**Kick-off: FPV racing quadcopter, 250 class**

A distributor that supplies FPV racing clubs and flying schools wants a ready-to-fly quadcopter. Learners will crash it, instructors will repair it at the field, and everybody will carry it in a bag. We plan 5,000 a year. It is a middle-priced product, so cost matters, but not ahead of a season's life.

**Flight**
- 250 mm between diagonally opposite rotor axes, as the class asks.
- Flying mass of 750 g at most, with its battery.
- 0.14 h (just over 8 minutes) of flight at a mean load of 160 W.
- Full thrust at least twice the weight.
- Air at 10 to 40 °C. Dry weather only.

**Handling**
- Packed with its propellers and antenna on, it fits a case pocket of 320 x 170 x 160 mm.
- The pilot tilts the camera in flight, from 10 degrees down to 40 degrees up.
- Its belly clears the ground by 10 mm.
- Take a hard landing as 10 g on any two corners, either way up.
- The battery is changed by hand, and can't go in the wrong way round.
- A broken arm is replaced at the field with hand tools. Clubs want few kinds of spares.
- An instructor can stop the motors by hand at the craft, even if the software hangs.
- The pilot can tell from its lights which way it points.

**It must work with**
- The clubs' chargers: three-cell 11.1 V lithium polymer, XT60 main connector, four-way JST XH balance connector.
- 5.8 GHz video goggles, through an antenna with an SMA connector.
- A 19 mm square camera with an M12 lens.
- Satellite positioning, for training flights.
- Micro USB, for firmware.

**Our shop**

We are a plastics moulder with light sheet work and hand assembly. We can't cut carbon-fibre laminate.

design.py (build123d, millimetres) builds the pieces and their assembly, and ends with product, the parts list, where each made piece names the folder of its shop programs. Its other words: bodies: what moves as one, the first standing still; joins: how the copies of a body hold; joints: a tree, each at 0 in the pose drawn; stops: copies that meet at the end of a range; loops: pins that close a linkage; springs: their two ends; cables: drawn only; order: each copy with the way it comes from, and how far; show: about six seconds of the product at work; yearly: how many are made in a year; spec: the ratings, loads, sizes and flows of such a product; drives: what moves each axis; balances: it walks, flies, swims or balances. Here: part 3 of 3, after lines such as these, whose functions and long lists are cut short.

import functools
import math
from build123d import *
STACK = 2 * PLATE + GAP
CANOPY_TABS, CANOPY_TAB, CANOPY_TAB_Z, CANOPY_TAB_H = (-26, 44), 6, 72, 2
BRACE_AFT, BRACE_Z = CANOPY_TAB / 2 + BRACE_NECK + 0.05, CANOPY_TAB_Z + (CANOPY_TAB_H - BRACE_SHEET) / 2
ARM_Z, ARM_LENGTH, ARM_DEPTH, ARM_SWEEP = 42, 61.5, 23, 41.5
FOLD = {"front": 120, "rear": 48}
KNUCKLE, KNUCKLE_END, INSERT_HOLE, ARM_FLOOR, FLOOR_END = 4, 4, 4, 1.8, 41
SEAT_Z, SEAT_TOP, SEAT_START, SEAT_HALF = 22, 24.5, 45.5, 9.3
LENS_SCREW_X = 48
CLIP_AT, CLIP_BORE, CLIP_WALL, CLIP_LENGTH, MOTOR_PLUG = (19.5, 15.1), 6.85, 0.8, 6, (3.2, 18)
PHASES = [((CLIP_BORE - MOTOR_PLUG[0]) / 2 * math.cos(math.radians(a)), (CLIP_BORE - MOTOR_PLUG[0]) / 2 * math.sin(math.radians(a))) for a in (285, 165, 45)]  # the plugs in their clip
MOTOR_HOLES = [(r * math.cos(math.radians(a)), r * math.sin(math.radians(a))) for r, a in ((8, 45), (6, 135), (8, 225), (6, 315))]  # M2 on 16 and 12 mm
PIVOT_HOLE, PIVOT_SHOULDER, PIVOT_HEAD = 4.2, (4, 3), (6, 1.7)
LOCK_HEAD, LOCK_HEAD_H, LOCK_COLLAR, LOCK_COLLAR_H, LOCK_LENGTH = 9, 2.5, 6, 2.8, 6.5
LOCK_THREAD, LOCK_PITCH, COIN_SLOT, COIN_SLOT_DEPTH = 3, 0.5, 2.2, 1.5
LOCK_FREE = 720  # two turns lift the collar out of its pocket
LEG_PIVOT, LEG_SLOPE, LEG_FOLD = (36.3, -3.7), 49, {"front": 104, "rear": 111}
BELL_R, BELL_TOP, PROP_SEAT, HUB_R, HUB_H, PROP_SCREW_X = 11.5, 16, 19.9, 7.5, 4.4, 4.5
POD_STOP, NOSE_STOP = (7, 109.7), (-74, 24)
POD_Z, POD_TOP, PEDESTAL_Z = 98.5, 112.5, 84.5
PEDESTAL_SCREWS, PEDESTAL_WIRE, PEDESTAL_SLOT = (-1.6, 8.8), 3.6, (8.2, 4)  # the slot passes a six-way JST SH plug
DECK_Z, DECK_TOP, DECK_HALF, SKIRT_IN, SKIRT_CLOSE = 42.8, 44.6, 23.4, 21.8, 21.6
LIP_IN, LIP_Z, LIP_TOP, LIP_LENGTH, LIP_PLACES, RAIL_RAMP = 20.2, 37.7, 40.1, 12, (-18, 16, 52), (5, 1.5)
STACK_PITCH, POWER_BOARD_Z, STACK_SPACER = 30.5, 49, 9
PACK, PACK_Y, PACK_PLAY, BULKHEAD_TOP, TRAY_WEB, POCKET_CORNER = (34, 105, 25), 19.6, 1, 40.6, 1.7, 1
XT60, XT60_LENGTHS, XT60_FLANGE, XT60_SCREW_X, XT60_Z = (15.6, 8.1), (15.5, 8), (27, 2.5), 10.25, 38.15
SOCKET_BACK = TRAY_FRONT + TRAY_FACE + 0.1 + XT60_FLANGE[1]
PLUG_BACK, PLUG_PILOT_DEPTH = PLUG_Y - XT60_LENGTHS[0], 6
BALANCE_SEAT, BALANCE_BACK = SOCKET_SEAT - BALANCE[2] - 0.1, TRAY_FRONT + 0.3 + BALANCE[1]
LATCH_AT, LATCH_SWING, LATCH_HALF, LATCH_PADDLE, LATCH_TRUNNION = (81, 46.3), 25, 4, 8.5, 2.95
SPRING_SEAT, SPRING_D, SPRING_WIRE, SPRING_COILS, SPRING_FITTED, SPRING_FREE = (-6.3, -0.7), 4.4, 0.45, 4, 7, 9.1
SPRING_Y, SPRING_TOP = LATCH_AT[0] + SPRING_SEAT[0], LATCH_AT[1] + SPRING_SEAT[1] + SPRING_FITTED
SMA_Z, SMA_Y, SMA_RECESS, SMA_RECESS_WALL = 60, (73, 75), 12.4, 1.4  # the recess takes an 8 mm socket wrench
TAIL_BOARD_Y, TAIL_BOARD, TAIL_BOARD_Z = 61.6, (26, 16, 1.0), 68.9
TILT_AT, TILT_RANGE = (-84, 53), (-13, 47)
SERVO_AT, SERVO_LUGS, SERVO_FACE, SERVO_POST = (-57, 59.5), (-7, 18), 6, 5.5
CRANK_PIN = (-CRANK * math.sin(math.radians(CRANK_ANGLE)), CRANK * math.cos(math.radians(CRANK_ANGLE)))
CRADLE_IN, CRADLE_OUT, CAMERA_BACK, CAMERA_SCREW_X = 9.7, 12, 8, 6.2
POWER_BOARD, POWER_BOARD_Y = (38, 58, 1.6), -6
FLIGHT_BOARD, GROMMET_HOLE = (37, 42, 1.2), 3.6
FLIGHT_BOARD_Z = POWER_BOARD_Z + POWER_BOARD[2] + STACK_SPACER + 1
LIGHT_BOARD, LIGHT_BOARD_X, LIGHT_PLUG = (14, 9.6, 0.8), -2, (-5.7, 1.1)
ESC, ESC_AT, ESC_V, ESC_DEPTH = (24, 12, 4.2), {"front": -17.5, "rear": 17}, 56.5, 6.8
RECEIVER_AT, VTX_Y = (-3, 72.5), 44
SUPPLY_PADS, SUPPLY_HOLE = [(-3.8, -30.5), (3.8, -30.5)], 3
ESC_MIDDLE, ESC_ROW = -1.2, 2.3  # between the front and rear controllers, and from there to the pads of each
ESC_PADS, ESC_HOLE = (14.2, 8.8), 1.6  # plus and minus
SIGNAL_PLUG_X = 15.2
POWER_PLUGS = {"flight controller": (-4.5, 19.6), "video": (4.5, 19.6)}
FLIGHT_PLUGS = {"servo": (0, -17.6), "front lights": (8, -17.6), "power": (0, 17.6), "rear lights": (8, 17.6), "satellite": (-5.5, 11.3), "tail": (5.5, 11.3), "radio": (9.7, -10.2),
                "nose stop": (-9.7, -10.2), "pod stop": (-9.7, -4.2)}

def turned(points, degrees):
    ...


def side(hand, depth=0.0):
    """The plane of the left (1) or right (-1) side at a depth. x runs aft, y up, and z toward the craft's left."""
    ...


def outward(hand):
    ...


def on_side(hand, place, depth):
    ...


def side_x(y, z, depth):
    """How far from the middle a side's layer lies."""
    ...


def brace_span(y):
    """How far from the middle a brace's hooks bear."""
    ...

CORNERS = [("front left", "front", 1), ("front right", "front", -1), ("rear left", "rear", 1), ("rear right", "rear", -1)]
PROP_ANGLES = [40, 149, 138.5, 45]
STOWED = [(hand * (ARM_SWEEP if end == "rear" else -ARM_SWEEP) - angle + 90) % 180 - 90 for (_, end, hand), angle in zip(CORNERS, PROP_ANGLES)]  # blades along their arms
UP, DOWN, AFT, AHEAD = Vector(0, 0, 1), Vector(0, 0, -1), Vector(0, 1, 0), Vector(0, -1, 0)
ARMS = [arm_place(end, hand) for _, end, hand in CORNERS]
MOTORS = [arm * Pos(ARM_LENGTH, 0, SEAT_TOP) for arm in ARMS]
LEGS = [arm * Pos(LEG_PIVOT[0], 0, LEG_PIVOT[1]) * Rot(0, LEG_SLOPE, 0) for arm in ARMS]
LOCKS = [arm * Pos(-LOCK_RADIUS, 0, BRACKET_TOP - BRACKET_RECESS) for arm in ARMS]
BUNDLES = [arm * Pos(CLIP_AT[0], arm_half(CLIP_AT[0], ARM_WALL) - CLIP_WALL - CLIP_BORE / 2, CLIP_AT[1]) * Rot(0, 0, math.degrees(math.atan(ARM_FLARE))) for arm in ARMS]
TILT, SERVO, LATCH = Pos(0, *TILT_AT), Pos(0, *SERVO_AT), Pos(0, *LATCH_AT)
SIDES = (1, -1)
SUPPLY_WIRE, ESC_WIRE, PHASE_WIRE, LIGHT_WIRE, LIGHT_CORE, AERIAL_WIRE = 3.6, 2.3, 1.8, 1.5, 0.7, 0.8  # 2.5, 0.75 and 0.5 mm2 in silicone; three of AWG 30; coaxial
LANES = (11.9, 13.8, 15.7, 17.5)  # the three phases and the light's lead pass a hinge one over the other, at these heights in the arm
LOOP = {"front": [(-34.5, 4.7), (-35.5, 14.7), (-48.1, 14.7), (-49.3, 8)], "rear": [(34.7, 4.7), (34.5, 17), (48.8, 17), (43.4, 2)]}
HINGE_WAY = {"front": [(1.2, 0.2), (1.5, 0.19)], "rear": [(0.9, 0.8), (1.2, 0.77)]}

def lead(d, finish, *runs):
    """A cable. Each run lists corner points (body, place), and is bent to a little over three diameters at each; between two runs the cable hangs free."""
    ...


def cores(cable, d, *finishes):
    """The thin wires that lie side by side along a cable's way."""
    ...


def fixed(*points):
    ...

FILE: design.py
def arm_leads(number):
    """Supply and signal of one speed controller, and the leads that pass its arm's hinge."""
    corner, end, hand = CORNERS[number]
    aft = 1 if end == "rear" else -1
    on = lambda place: lambda *points: [(f"{corner} arm", (place * Pos(*point)).position) for point in points]
    in_arm, in_clip = on(ARMS[number]), on(BUNDLES[number])
    in_side = lambda z, *places: fixed(*[on_side(hand, (u, (z + depth * side(1).z_dir.Z) / side(1).y_dir.Z), depth) for u, depth in places])
    hinge = lambda z, y=0: in_arm(*[(u, hand * v + y, z) for u, v in HINGE_WAY[end]])
    near, far, depth = ESC_AT[end] - aft * ESC[0] / 2, ESC_AT[end] + aft * ESC[0] / 2, LOOP[end][0][1]
    pad_z, half = POWER_BOARD_Z + POWER_BOARD[2], MOTOR_PLUG[1] / 2
    in_groove = lambda d, angle: in_clip(*[(x, *turned([(CLIP_BORE / 2 - d / 2, 0)], angle)[0]) for x in (-half, half - 1.5)])
    (plus, minus), row, flank = ESC_PADS, ESC_MIDDLE + aft * ESC_ROW, side_x(ESC_MIDDLE, ESC_V, STACK)

    leads = [lead(ESC_WIRE, "red silicone", in_side(52.4, (near, depth)) + fixed((hand * flank, row, 52.4), (hand * plus, row, pad_z + 1))),
             lead(ESC_WIRE, "black silicone", in_side(56.2, (near, depth)) + fixed((hand * flank, row, 56.2), (hand * (minus + 3.5), row, 56.2), (hand * minus, row, pad_z)))]
    z = FLIGHT_BOARD_Z - 1.5
    leads.append(lead(1.2, "white silicone", in_side(z, (near, depth), (near - aft * 4.6, depth)) + fixed((hand * (SIGNAL_PLUG_X + 3), ESC_MIDDLE + aft * 0.7, z))))
    for lane, (y, z) in zip(LANES, PHASES):
        to_motor = in_arm(*[(x, 4.2 + y * 0.58, 26.5 + z * 0.58) for x in (37 - z * 0.6, 51.5)])
        leads += [lead(PHASE_WIRE, "black silicone", in_side(ARM_Z + lane, (far, depth), *LOOP[end]), hinge(lane), in_clip((-half, y, z), (0.5 - half, y, z))),
                  lead(PHASE_WIRE, "black silicone", in_clip((half, y, z), (half + 5 - z * 0.6, y, z)) + to_motor)]

    (x, y), lane = FLIGHT_PLUGS[f"{end} lights"], LANES[3]
    plug = fixed(*[(hand * x, y + aft * ahead, FLIGHT_BOARD_Z + FLIGHT_BOARD[2] + 1.5) for ahead in (3, 8)])
    socket = in_arm(*[(LENS_SCREW_X + LIGHT_PLUG[0] - back, -LIGHT_PLUG[1], SEAT_Z + 1.5) for back in (3.5, 3)])
    light = lead(LIGHT_WIRE, None, plug + in_side(ARM_Z + lane, (aft * 38, LOOP[end][1][1]), *LOOP[end][2:]), hinge(lane), in_groove(LIGHT_WIRE, 105), socket)
    leads += cores(light, LIGHT_CORE, "red silicone", "white silicone", "black silicone")
    if end == "rear":
        trail = {1: [(33, 3, 11), (41.5, -10, 14.5), (66, -15, 14), (94, -17.5, 13), (122, -18.5, 13)], -1: [(31, -1.6, 11.5), (42.5, -1, 5.8), (60, -2, 6), (100, -6, 15), (128, -8, 19)]}[hand]
        start = fixed(on_side(1, (RECEIVER_AT[0] + 10, RECEIVER_AT[1] - 3 - hand), STACK + 2), (hand * 9, 30, 68), (hand * 6, 41, 64))
        beside = in_side(ARM_Z + LANES[2], *[(u + 1.6, inside) for u, inside in LOOP[end][2:]])
        leads.append(lead(AERIAL_WIRE, "grey plastic", start + beside, hinge(LANES[0] + 1, hand * 1.4), in_groove(AERIAL_WIRE, 285 + hand * 60) + in_arm(*trail)))
    return leads


def body_leads():
    top, low = FLIGHT_BOARD_Z + FLIGHT_BOARD[2], POWER_BOARD_Z + POWER_BOARD[2]
    plug = lambda name, z, dy=0: (FLIGHT_PLUGS[name][0], FLIGHT_PLUGS[name][1] + dy, top + z)
    in_tray = lambda *points: [("battery", point) for point in points]
    power_x, power_y = POWER_PLUGS["flight controller"]
    video_x, video_y = POWER_PLUGS["video"]
    cells, over = PACK_Y - PACK[1] / 2, low + SUPPLY_WIRE / 2 + 0.1
    leads = []
    for (x, y), hand, finish in zip(SUPPLY_PADS, (-1, 1), ("red silicone", "black silicone")):
        leads.append(lead(SUPPLY_WIRE, finish, fixed((x, PLUG_BACK - 2, XT60_Z + 1.5), (x, PLUG_BACK - 2, over), (x, y, over))))
        leads.append(lead(SUPPLY_WIRE, finish, in_tray((hand * 5.4, SOCKET_BACK + 1, XT60_Z - 0.6), (hand * 14, cells, XT60_Z - 0.6))))
    return leads + [
        lead(1.6, "white silicone", in_tray((8, BALANCE_BACK + 1, BALANCE_SEAT + 3), (10.5, cells, BALANCE_SEAT + 3))),
        lead(1.5, "black silicone", fixed((power_x, power_y + 3, low + 1.5), (power_x, power_y + 9, low + 1.5), (0, power_y + 9, top + 1.5), plug("power", 1.5, 3))),
        lead(1.2, "red silicone", fixed((video_x, video_y + 3, low + 1.5), (video_x, video_y + 7, low + 1.5), (video_x, VTX_Y - 11, DECK_TOP + 3.5))),
        lead(1.4, "#b06a20 plastic", fixed((14, SERVO_AT[0] + 15.3, SERVO_AT[1] - 2), (14, -34, SERVO_AT[1] - 2), (0, -29, top + 2), plug("servo", 2, -3))),
        lead(1.4, "yellow plastic", [("camera", (0, TILT_AT[0] + CAMERA_BACK, 47.8)), ("camera", (-0.8, -74.3, 47.8))],
             fixed((-9.5, -65.5, 53), (-19, -52, 57), (-11.4, -40, DECK_TOP + 0.8), (-11.4, 24, DECK_TOP + 0.8), (-7, VTX_Y - 11, DECK_TOP + 2.5))),
        lead(1.6, "black silicone", fixed((0, 13.5, POD_Z + 2.8), (0, PEDESTAL_WIRE, POD_Z + 2.8), (0, PEDESTAL_WIRE, 76), (7.5, -14, 76), (-6.5, -14, 76),
                                          plug("satellite", 14.2), plug("satellite", 4))),  # with a loop, so that the canopy can slide off
        lead(1.2, "black silicone", fixed(on_side(1, (RECEIVER_AT[0] - 6, RECEIVER_AT[1]), STACK + 4), plug("radio", 10), plug("radio", 4.5))),
        # The leads of the stop buttons have loops too, for the canopy and the nose.
        lead(1.2, "black silicone", fixed((2.6, POD_STOP[0], POD_STOP[1] - 11.2), (2.6, PEDESTAL_WIRE, 93), (2.6, PEDESTAL_WIRE, 74.5), (0, 21, 74.5), (-10.5, 21, 74.5),
                                          plug("pod stop", 12.7), plug("pod stop", 4.5))),
        lead(1.2, "black silicone", fixed((3.2, NOSE_STOP[0], NOSE_STOP[1] + 10.5), (16, -75, 29), (9, -60, 28), (-9, -60, 28), (-21, -70, 32), (-21, -70, 66), (-14, -36, 67),
                                          plug("nose stop", 9), plug("nose stop", 4.5))),
        *[lead(1.2, finish, fixed(*[Vector(stop) + (x, 0, 0) for stop in (plug("tail", 4), plug("tail", 11), (0, 44, 64.6), (0, TAIL_BOARD_Y - TAIL_BOARD[2], 64.6))]))
          for x, finish in ((-0.7, "red silicone"), (0.7, "black silicone"))],
        lead(1.4, "#b5784a plastic", fixed((0, VTX_Y + 3, DECK_TOP + 4.5), (0, VTX_Y + 12, SMA_Z), (0, SMA_Y[0] - 5, SMA_Z))),
    ]


# ---------------------------------------------------------------- product

def copies(name, number, each=1):
    return [f"{name}-{number * each + k + 1}" for k in range(each)]


def every(name, count):
    return copies(name, 0, count)


def put(names, way=None, travel=20, **more):
    step = {"put": [names] if isinstance(names, str) else names, **more}
    return step if way is None else {**step, "from": [round(v, 4) for v in way], "travel": travel}


def point(place, x=0, y=0, z=0):
    return [round(v, 3) for v in (place * Pos(x, y, z)).position]


def heading(place, x=0, y=0, z=0):
    return (place * Pos(x, y, z)).position - place.position


def moulded(folder, material, finish):
    return {"folder": folder, "material": material, "finish": finish}


def female(d, pitch, a, b):
    return {"male": False, "d": d, "pitch": pitch, "from": a, "to": b}


MOTOR = "brushless outrunner motor 1806, 2300 rpm/V, 11.1 V 12 A, sensorless"
SERVO_NAME = "micro servo 5 g, 5 V, 0.08 N m, with potentiometer"
ANTENNA = "5.8 GHz mushroom antenna with right-angle SMA plug"
BLACK, GREY, RED, CARBON = "#2a2a2d plastic", "#565458 plastic", "#d0302e plastic", "#353537 plastic"
BUTTON_SCREW = {"bought": "button head socket screw M2x10", "material": "steel", "finish": "blackened steel", "grams": 0.25,
                "threads": [{"male": True, "d": 2, "pitch": 0.4, "from": [0, 0, 0], "to": [0, 0, -10]}]}
TAPPING = {"Tail board screw": 6.5, "Side screw": 6.5, "Nose screw": 6.5, "Face screw": 6.5, "Pod screw": 6.5, "Pedestal screw": 9.5,
           "Panel screw": 6.5, "Plug screw": 6.5, "Servo screw": 6.5, "Lens screw": 9.5, "Bracket screw": 13, "Stack screw": 19}

PIECES = {
    "Outer plate": {"folder": "outer_plate", "material": "phenolic laminate", "finish": "#48484a plastic"},
    "Inner plate": {"folder": "inner_plate", "material": "phenolic laminate", "finish": CARBON},
    "Chassis": moulded("chassis", "PA6-GF30", BLACK),
    "Front brace": {"folder": "front_brace", "material": "stainless steel 304", "finish": "stainless steel"},
    "Rear brace": {"folder": "rear_brace", "material": "stainless steel 304", "finish": "stainless steel"},
    "Front spacer": moulded("front_spacer", "PA6-GF30", BLACK),
    "Light guide": moulded("light_guide", "PC", "#c9ccf2 plastic"),
    "Nose": moulded("nose", "ASA", RED),
    "Nose face": moulded("nose_face", "ASA", "white plastic"),
    "Canopy": moulded("canopy", "ASA", BLACK),
    "Rear panel": moulded("rear_panel", "ASA", BLACK),
    "Pod base": moulded("pod_base", "ASA", "#38383c plastic"),
    "Pod cap": moulded("pod_cap", "ASA", "#38383c plastic"),
    **{f"{corner.capitalize()} bracket": moulded(corner.replace(" ", "_") + "_bracket", "PA6-GF30", GREY) for corner, _, _ in CORNERS},
    "Arm": moulded("arm", "PA6-GF30", GREY),
    "Leg": moulded("leg", "PA6-GF30", "#222224 plastic"),
    "Arm lens": moulded("arm_lens", "PC", "#e6e8f4 plastic"),
    "Lock screw": {"folder": "lock_screw", "material": "bolt steel 23MnB4", "finish": "blackened steel",
                   "threads": [{"male": True, "d": LOCK_THREAD, "pitch": LOCK_PITCH, "from": [0, 0, -0.8], "to": [0, 0, -LOCK_LENGTH]}]},
    "Front left propeller": moulded("anticlockwise_propeller", "PA6-GF30", RED),
    "Front right propeller": moulded("clockwise_propeller", "PA6-GF30", RED),
    "Rear left propeller": moulded("clockwise_propeller", "PA6-GF30", "#343438 plastic"),
    "Rear right propeller": moulded("anticlockwise_propeller", "PA6-GF30", "#343438 plastic"),
    "Propeller plate": {"folder": "propeller_plate", "material": "aluminium 5052-H32", "finish": "#29292c anodised"},
    "Camera cradle": moulded("camera_cradle", "acetal (POM)", RED),
    "Pushrod": {"folder": "pushrod", "material": "stainless steel 304", "finish": "stainless steel"},
    "Battery tray": moulded("battery_tray", "PC-ABS V0", BLACK),
    "Battery latch": moulded("battery_latch", "acetal (POM)", BLACK),
    "Latch spring": {"folder": "latch_spring", "material": "stainless steel 304", "finish": "stainless steel"},
    **{name: {"folder": name.lower().replace(" ", "_"), "material": "FR4", "finish": "green plastic"} for name in ("Power board", "Flight controller", "Tail board")},
    "Light board": {"folder": "light_board", "material": "FR4", "finish": "white plastic"},
    "Motor stator": {"bought": MOTOR, "material": "steel", "finish": "#303032 paint", "grams": 7.4,
                     "threads": [female(2, 0.4, [x, y, 0], [x, y, 3.4]) for x, y in MOTOR_HOLES]},
    "Motor winding": {"bought": MOTOR, "material": "copper", "finish": "copper", "grams": 3.2},
    "Motor bearing": {"bought": MOTOR, "material": "steel", "finish": "steel", "grams": 0.2},
    "Motor bell": {"bought": MOTOR, "material": "steel", "finish": "#303032 paint", "grams": 9,
                   "threads": [female(2, 0.4, [hand * PROP_SCREW_X, 0, PROP_SEAT], [hand * PROP_SCREW_X, 0, PROP_SEAT - 5.2]) for hand in SIDES]},
    "Camera": {"bought": "CCD FPV camera 19 x 19 with M12 lens, 5 V 0.5 W", "material": "ABS", "finish": "black plastic", "grams": 10,
               "threads": [female(2, 0.4, [hand * CAMERA_SCREW_X, CAMERA_BACK, 0], [hand * CAMERA_SCREW_X, CAMERA_BACK - 4.5, 0]) for hand in SIDES]},
    "Servo": {"bought": SERVO_NAME, "material": "ABS", "finish": "#24357a plastic", "grams": 5},
    "Servo horn": {"bought": SERVO_NAME, "material": "PA6", "finish": "white plastic", "grams": 0.3},
    "Battery": {"bought": "lithium polymer battery 3S 11.1 V 2.4 Ah 35C, with balance lead", "material": "PET", "finish": "#8d939c plastic", "grams": 185},
    "Battery socket": {"bought": "flanged XT60 socket 60 A", "material": "PA6", "finish": "yellow plastic", "grams": 3.8},
    "Battery plug": {"bought": "flanged XT60 plug 60 A", "material": "PA6", "finish": "yellow plastic", "grams": 3.8},
    "Balance socket": {"bought": "JST XH socket, 4 pins, on a solder strip", "material": "PA6", "finish": "white plastic", "grams": 0.8},
    "Speed controller": {"bought": "brushless speed controller 20 A (25 A burst), 11.1 V", "material": "FR4", "finish": "black plastic", "grams": 5},
    "Radio receiver": {"bought": "2.4 GHz diversity receiver module with telemetry and Bluetooth LE, 5 V 0.3 W", "material": "FR4", "finish": "black plastic", "grams": 3},
    "Video transmitter": {"bought": "5.8 GHz video transmitter module with five channel switches, 11.1 V 1.2 W", "material": "FR4", "finish": "steel", "grams": 7},
    "Satellite receiver": {"bought": "GNSS receiver module with patch antenna and compass, 5 V 0.25 W", "material": "FR4", "finish": "#cdbfa5 plastic", "grams": 13},
    "Stop button": {"bought": "panel push button M7x0.75, normally closed, 12 V 50 mA", "material": "PA6", "finish": RED, "grams": 1.6,
                    "threads": [{"male": True, "d": 7, "pitch": 0.75, "from": [0, 0, 0.5], "to": [0, 0, 4]}]},
    "Stop nut": {"bought": "brass nut M7x0.75", "material": "brass", "finish": "steel", "grams": 0.5, "threads": [female(7, 0.75, [0, 0, 0], [0, 0, 2])]},
    "Antenna jack": {"bought": "SMA bulkhead jack with pigtail", "material": "brass", "finish": "gold", "grams": 2.5,
                     "threads": [{"male": True, "d": 6.35, "pitch": 0.706, "from": [0, 0, 0.5], "to": [0, 0, 8.5]}]},
    "Jack nut": {"bought": "SMA nut 1/4-36", "material": "brass", "finish": "gold", "grams": 0.3, "threads": [female(6.35, 0.706, [0, 0, 0], [0, 0, 1.6])]},
    "Antenna elbow": {"bought": ANTENNA, "material": "brass", "finish": "gold", "grams": 4, "threads": [female(6.35, 0.706, [0, 0, 8.5], [0, 0, 3.9])]},
    "Antenna": {"bought": ANTENNA, "material": "ABS", "finish": BLACK, "grams": 8},
    "Stack spacer": {"bought": "nylon spacer 2.4 x 4.5 x 9", "material": "PA6", "finish": "black plastic", "grams": 0.12},
    "Grommet": {"bought": "silicone damping grommet M2", "material": "silicone", "finish": "blue rubber", "grams": 0.05},
    "Cable clip": {"bought": "self-adhesive nylon cable clip for a 7 mm bundle", "material": "PA6", "finish": "black plastic", "grams": 0.18},
    "Motor plug": {"bought": "three pairs of 2 mm bullet connectors 20 A, each in a shrink sleeve", "material": "brass", "finish": "black rubber", "grams": 1.5},
    "Tilt pin": {"bought": "half-length knurled pin 2 x 6", "material": "stainless steel 304", "finish": "stainless steel", "grams": 0.15},
    "Camera screw": {"bought": "socket cap screw M2x5 with nylon locking patch", "material": "steel", "finish": "blackened steel", "grams": 0.22,
                     "threads": [{"male": True, "d": 2, "pitch": 0.4, "from": [0, 0, 0], "to": [0, 0, -5]}]},
    "Motor screw, thread lock": {"bought": "ISO4762 M2x5", "finish": "blackened steel"},
    "Propeller screw, thread lock": BUTTON_SCREW,
    "Leg screw, thread lock": {**BUTTON_SCREW, "finish": "zinc steel"},
    "Leg nut": {"bought": "ISO4032 M2", "finish": "blackened steel"},
    "Pivot screw, thread lock": {"bought": "low-head socket shoulder screw M3, shoulder 4 x 3", "material": "steel", "finish": "blackened steel", "grams": 0.8,
                                 "threads": [{"male": True, "d": 3, "pitch": 0.5, "from": [0, 0, -PIVOT_SHOULDER[1]], "to": [0, 0, 0.2 - PIVOT_SHOULDER[1] - KNUCKLE]}]},
    "Pivot insert": {"bought": "INSERT M3x4"},
    "Lock insert": {"bought": "INSERT M3x4"},
    **{name: {"bought": f"TAPPING 2.2x{length}", "finish": "blackened steel"} for name, length in TAPPING.items()},
}

BODIES = {"frame": ["Chassis-1"], "servo horn": ["Servo horn-1"], "pushrod": ["Pushrod-1"], "camera": ["Camera cradle-1", "Camera-1", *every("Camera screw", 2)],
          "latch": ["Battery latch-1"], "battery": ["Battery tray-1", "Battery-1", "Battery socket-1", "Balance socket-1"]}
JOINTS = [
    {"name": "camera servo", "type": "hinge", "on": "frame", "moves": "servo horn", "at": point(SERVO), "axis": [-1, 0, 0], "range": list(TILT_RANGE)},
    {"name": "camera tilt", "type": "hinge", "on": "frame", "moves": "camera", "at": point(TILT), "axis": [-1, 0, 0], "range": list(TILT_RANGE)},
    {"name": "pushrod", "type": "hinge", "on": "servo horn", "moves": "pushrod", "at": point(SERVO, -5, *CRANK_PIN), "axis": [1, 0, 0]},
    {"name": "battery latch", "type": "hinge", "on": "frame", "moves": "latch", "at": point(LATCH), "axis": [-1, 0, 0], "range": [0, LATCH_SWING]},
    {"name": "battery slide", "type": "slide", "on": "frame", "moves": "battery", "at": [0, 0, LIP_TOP], "axis": [0, 1, 0], "range": [0, 110], "comes_out": True,
     "after": {"battery latch": LATCH_SWING}, "holds_by": ["Battery latch-1", "Battery tray-1"]},
]
STOPS = [{"joint": "battery latch", "at": at, "between": ["Battery latch-1", "Chassis-1"]} for at in (0, LATCH_SWING)]
STOPS.append({"joint": "battery slide", "at": 0, "between": ["Battery tray-1", "Chassis-1"]})
DRIVES = [{"joint": "camera servo", "by": ["Servo-1", "Servo horn-1"], "rated": 0.03, "peak": 0.08, "speed": 600}]
JOINS = [["Video transmitter-1", "Chassis-1", "glue"], ["Radio receiver-1", "Inner plate-1", "glue"],
         ["Satellite receiver-1", "Pod base-1", "glue"], *[[name, "Battery tray-1", "glue"] for name in BODIES["battery"][1:]],
         *[[pin, "Chassis-1", "press"] for pin in every("Tilt pin", 2)]]
ARM_STEPS, PROPELLER_STEPS = [], []

for n, (corner, end, hand) in enumerate(CORNERS):
    one = lambda name: f"{name}-{n + 1}"
    bracket, propeller = f"{corner.capitalize()} bracket-1", f"{corner.capitalize()} propeller-1"
    motor = [one("Motor stator"), one("Motor winding"), *copies("Motor bearing", n, 2)]
    motor_screws, propeller_screws = copies("Motor screw, thread lock", n, 4), copies("Propeller screw, thread lock", n, 2)
    pivot_screws, pivot_inserts = copies("Pivot screw, thread lock", n, 2), copies("Pivot insert", n, 2)
    along, beside = heading(ARMS[n], x=1), heading(ARMS[n], y=1)
    BODIES[f"{corner} arm"] = [one("Arm"), one("Lock insert"), one("Arm lens"), one("Light board"), one("Lens screw"), one("Cable clip"), one("Motor plug"), *pivot_inserts, *pivot_screws, *motor, *motor_screws]
    BODIES[f"{corner} rotor"] = [one("Motor bell"), propeller, one("Propeller plate"), *propeller_screws]
    BODIES[f"{corner} leg"] = [one("Leg"), one("Leg screw, thread lock"), one("Leg nut")]
    BODIES[f"{corner} lock"] = [one("Lock screw")]
    # Before a front arm folds, its propeller is turned along it and the one behind is turned out of its way.
    first = {f"{corner} lock": LOCK_FREE}
    if end == "front":
        first[f"{corner} rotor"] = STOWED[n]
        first[f"{CORNERS[n + 2][0]} rotor"] = 90 + hand * 74 - PROP_ANGLES[n + 2]
    JOINTS += [
        {"name": f"{corner} fold", "type": "hinge", "on": "frame", "moves": f"{corner} arm", "at": point(ARMS[n], z=ARM_DEPTH / 2), "axis": [0, 0, hand],
         "range": [0, FOLD[end]], "after": first, "holds_by": [one("Lock screw"), bracket], "lifted": True},
        {"name": f"{corner} lock", "type": "screw", "on": f"{corner} arm", "moves": f"{corner} lock", "at": point(LOCKS[n]), "axis": [0, 0, 1], "pitch": LOCK_PITCH,
         "range": [0, 8 * 360], "comes_out": True},
        {"name": f"{corner} rotor", "type": "hinge", "on": f"{corner} arm", "moves": f"{corner} rotor", "at": point(MOTORS[n], z=8), "axis": [0, 0, 1]},
        {"name": f"{corner} leg fold", "type": "hinge", "on": f"{corner} arm", "moves": f"{corner} leg", "at": point(LEGS[n]), "axis": list(beside),
         "range": [0, LEG_FOLD[end]], "holds_by": [one("Leg"), one("Arm")], "lifted": True},
    ]
    STOPS += [{"joint": f"{corner} fold", "at": at, "between": [one("Lock screw"), bracket]} for at in (0, FOLD[end])]
    STOPS.append({"joint": f"{corner} leg fold", "at": 0, "between": [one("Leg"), one("Arm")]})
    # 9 A lasting, in the propeller's wash, and 12 A at the peak.
    DRIVES.append({"joint": f"{corner} rotor", "by": [one("Motor stator"), one("Motor bell")], "rated": 0.035, "peak": 0.048, "speed": 120000})
    JOINS += [*[[insert, one("Arm"), "press"] for insert in (one("Lock insert"), *pivot_inserts)], [one("Speed controller"), "Chassis-1", "glue"],
              [one("Cable clip"), one("Arm"), "glue"], [one("Motor plug"), one("Cable clip"), "clamp"]]
    ARM_STEPS += [
        {"group": f"{corner} arm", "steps": [
            put(one("Arm")), put([one("Lock insert"), pivot_inserts[0]], UP, 8), put(pivot_inserts[1], DOWN, 8),
            put(one("Light board"), path=[[0, 0, -3.5], [round(v, 3) for v in along * 18 + DOWN * 20]]), put(one("Arm lens"), along * 0.6 + DOWN * 0.8, 30), put(one("Lens screw"), UP),
            put(motor + [one("Motor bell")], UP), put(motor_screws, DOWN, 25),
            {"group": f"{corner} leads", "steps": [put(one("Cable clip")), put(one("Motor plug"), heading(BUNDLES[n], x=1), 20)]}, put(f"@{corner} leads", UP, 15),
            put(one("Leg"), DOWN, 12), put(one("Leg nut"), beside, 8), put(one("Leg screw, thread lock"), -beside, 15)]},
        put(f"@{corner} arm", along, 30), put(pivot_screws[0], UP, 12), put(pivot_screws[1], DOWN, 12), put(one("Lock screw"), UP, 12)]
    PROPELLER_STEPS += [put(propeller, UP, 10), put(one("Propeller plate"), UP, 8), put(propeller_screws, UP, 15)]


def side_steps(n):
    """A side is stacked on its outer plate, which pegs locate on the brackets. It goes on over the tabs of the deck and the rear panel, and the wires' plugs are passed through its sleeves."""
    hand, name = SIDES[n], ("left", "right")[n]
    out = outward(hand)
    return [
        {"group": f"{name} side", "steps": [
            put(f"Outer plate-{n + 1}"), put([f"Front {name} bracket-1", f"Rear {name} bracket-1"], out, 10), put([f"Front spacer-{n + 1}", f"Light guide-{n + 1}"], -out, 10),
            put(f"Inner plate-{n + 1}", -out, 10), put(copies("Bracket screw", n, 6), -out, 18), *[put("Radio receiver-1", -out, 10)] * (hand > 0)]},
        put(f"@{name} side", (hand, 0, 0), 25), put(copies("Side screw", n, 2), out, 10)]


def brace_step(name, y, *moves):
    """A brace comes down askew between the sides. Its left hook goes through the slot, and the right one is swung back along the other."""
    return put(name, turn={"at": [round(brace_span(y), 3), y + BRACE_AFT + 2, BRACE_Z], "axis": [0, 0, 1], "angle": 36}, path=[[0, -4, 0], *moves, [0, 0, 20]])


ORDER = [
    put("Chassis-1"), put("Video transmitter-1", UP),
    # The XT60 plug and the four speed controllers are soldered to the power board on the bench, and go in with it while the chassis is open all round.
    put("Power board-1", UP), put("Battery plug-1", AHEAD), put(every("Plug screw", 2), AHEAD, 8),
    *[put([f"Speed controller-{n + 1}", f"Speed controller-{n + 3}"], outward(hand), 10) for n, hand in enumerate(SIDES)],
    # The camera follows them, as it shuts the deck's notch for the supply wires. Its lead is passed under the power board.
    {"group": "camera", "steps": [put("Camera cradle-1"), put("Camera-1", AHEAD), put(every("Camera screw", 2), AFT, 8)]},
    put("@camera", AHEAD), put("Tilt pin-1", (1, 0, 0), 8), put("Tilt pin-2", (-1, 0, 0), 8),
    put(["Servo-1", "Servo horn-1"], UP), put(every("Servo screw", 2), (-1, 0, 0), 8),
    put("Pushrod-1", in_place="threaded"),  # it is hooked into the cradle and the loose horn, and the horn is then pushed on its spline
    put(every("Stack spacer", 4), UP),
    {"group": "flight controller", "steps": [put("Flight controller-1"), put(every("Grommet", 4), UP, 6)]},
    put("@flight controller", UP), put(every("Stack screw", 4), UP, 25),
    put("Battery latch-1", UP), put("Latch spring-1", UP),
    {"group": "rear panel", "steps": [put("Rear panel-1"), put("Antenna jack-1", AHEAD), put("Jack nut-1", AFT, 15), put("Tail board-1", AHEAD), put(every("Tail board screw", 2), AHEAD, 8)]},
    put("@rear panel", UP), put(every("Panel screw", 2), DOWN, 10),
    *side_steps(0), *side_steps(1),
    brace_step("Rear brace-1", CANOPY_TABS[1], [-5, -6, 0], [0, -20, 0]), brace_step("Front brace-1", CANOPY_TABS[0], [-7, -6, 0]),
    *ARM_STEPS,  # every lead is plugged in while the body is still open from above
    {"group": "pod cap", "steps": [put("Pod cap-1"), put("Stop button-1", DOWN), put("Stop nut-1", UP, 12)]},
    {"group": "pod", "steps": [put("Pod base-1"), put("Satellite receiver-1", UP), put("@pod cap", UP), put(every("Pod screw", 3), DOWN, 10)]},
    {"group": "canopy", "steps": [put("Canopy-1"), put("@pod", UP), put(every("Pedestal screw", 2), DOWN, 10)]},
    put("@canopy", path=[[0, -22, 0], [0, -20, 16], [0, 0, 15]]),
    {"group": "nose", "steps": [put("Nose-1"), put("Stop button-2", path=[[0, 0, 8], [0, 60, 0]]), put("Stop nut-2", DOWN, 12),
                                put("Nose face-1", AHEAD), put(every("Face screw", 2), AFT, 10)]},
    put("@nose", AHEAD, 60), put(every("Nose screw", 2), DOWN, 10),
    put(["Antenna elbow-1", "Antenna-1"], AFT, 15), *PROPELLER_STEPS,
    {"group": "battery", "steps": [put("Battery tray-1"), put("Balance socket-1", UP, 20), put(["Battery-1", "Battery socket-1"], UP, 30)]},
    put("@battery", AFT, 150),  # the tray turns the latch up on its way in
]


def spin(turns, rest=(0, 0, 0, 0)):
    """The rotors after so many turns; neighbours turn opposite ways."""
    return {f"{corner} rotor": 360 * turns * hand * (1 if end == "front" else -1) + angle for (corner, end, hand), angle in zip(CORNERS, rest)}


def folded(share):
    return {f"{corner} {joint}": share * travel[end] for corner, end, _ in CORNERS for joint, travel in (("fold", FOLD), ("leg fold", LEG_FOLD))}


# Supply rails
#   11.1 V, 49 A at full throttle: the battery (84 A), through the XT60 pair (60 A) and two 2.5 mm2 wires to the power board.
#     Each of the four 20 A speed controllers hangs on a 15 A fuse and two 0.75 mm2 wires. Three 0.5 mm2 wires run from it to its motor (12 A at the peak), with bullet plugs in the arm.
#     A 0.5 A fuse feeds the video transmitter (0.15 A), a 2 A fuse the converter. The pack has no protection board: the flight controller reads its voltage and lands when it is low.
#   5 V, 2 A: the power board's step-down converter, through a five-core lead to the flight controller. That feeds the servo (0.6 A, three cores), the radio receiver (four cores,
#     two aerial wires), the satellite receiver (six cores), the four light boards (three cores each, with a plug at both ends) and the tail board (seven cores, one of them spare).
#   3.3 V, 0.3 A: the flight controller's regulator, for its processor, inertial sensor, barometer and stop gates.
# Leads that differ have sockets that differ: JST SH of two (stop buttons), three (lights), four (speed controllers), five (supply), six (satellite) and seven ways (tail), JST GH (servo), Molex Pico-Clasp (radio).
# Each speed controller takes its pulses by a two-core lead; the two of a side share a plug under the flight controller. The pulses pass gates there, which a latch holds open.
# The stop buttons are normally closed. A break of 20 ms in either one's two-core lead, by a push, a tear or a loose plug, clears that latch without the processor's help;
# the motors then stay off until the craft is armed again.
# The camera takes 5 V from the video transmitter, by the three-core lead that carries its video signal; a coaxial pigtail runs on to the antenna.
product = {
    "name": "FPV racing quadcopter",
    "yearly": 5000,
    "balances": True,
    "pieces": PIECES,
    "bodies": BODIES,
    "joins": JOINS,
    "joints": JOINTS,
    "stops": STOPS,
    "loops": [{"between": ["pushrod", "camera"], "at": point(TILT, -11, *CRANK_PIN), "axis": [1, 0, 0]}],
    "drives": DRIVES,
    "springs": [{"copy": "Latch spring-1", "from": ["latch", point(LATCH, 0, *SPRING_SEAT)], "to": ["frame", [0, SPRING_Y, SPRING_TOP]]}],
    "cables": body_leads() + [cable for number in range(4) for cable in arm_leads(number)],
    "order": ORDER,
    "show": [
        {"light": True, "seconds": 0.2},
        {"move": {"camera servo": TILT_RANGE[0], **spin(1)}, "seconds": 0.7},
        {"move": {"camera servo": TILT_RANGE[1], **spin(6)}, "seconds": 1.5, "steady": True},
        {"move": {"camera servo": 0, **spin(10)}, "seconds": 1.2, "steady": True},
        {"move": {**spin(11, STOWED), **{f"{corner} lock": LOCK_FREE for corner, _, _ in CORNERS}}, "seconds": 0.7},
        {"move": folded(1), "seconds": 1.1},
        {"move": folded(0), "seconds": 1.1},
    ],
    "spec": {"grams": 620, "volts": 11.1, "watts": 160, "run_hours": 0.14, "celsius": [10, 40], "rpm": 20000},
}
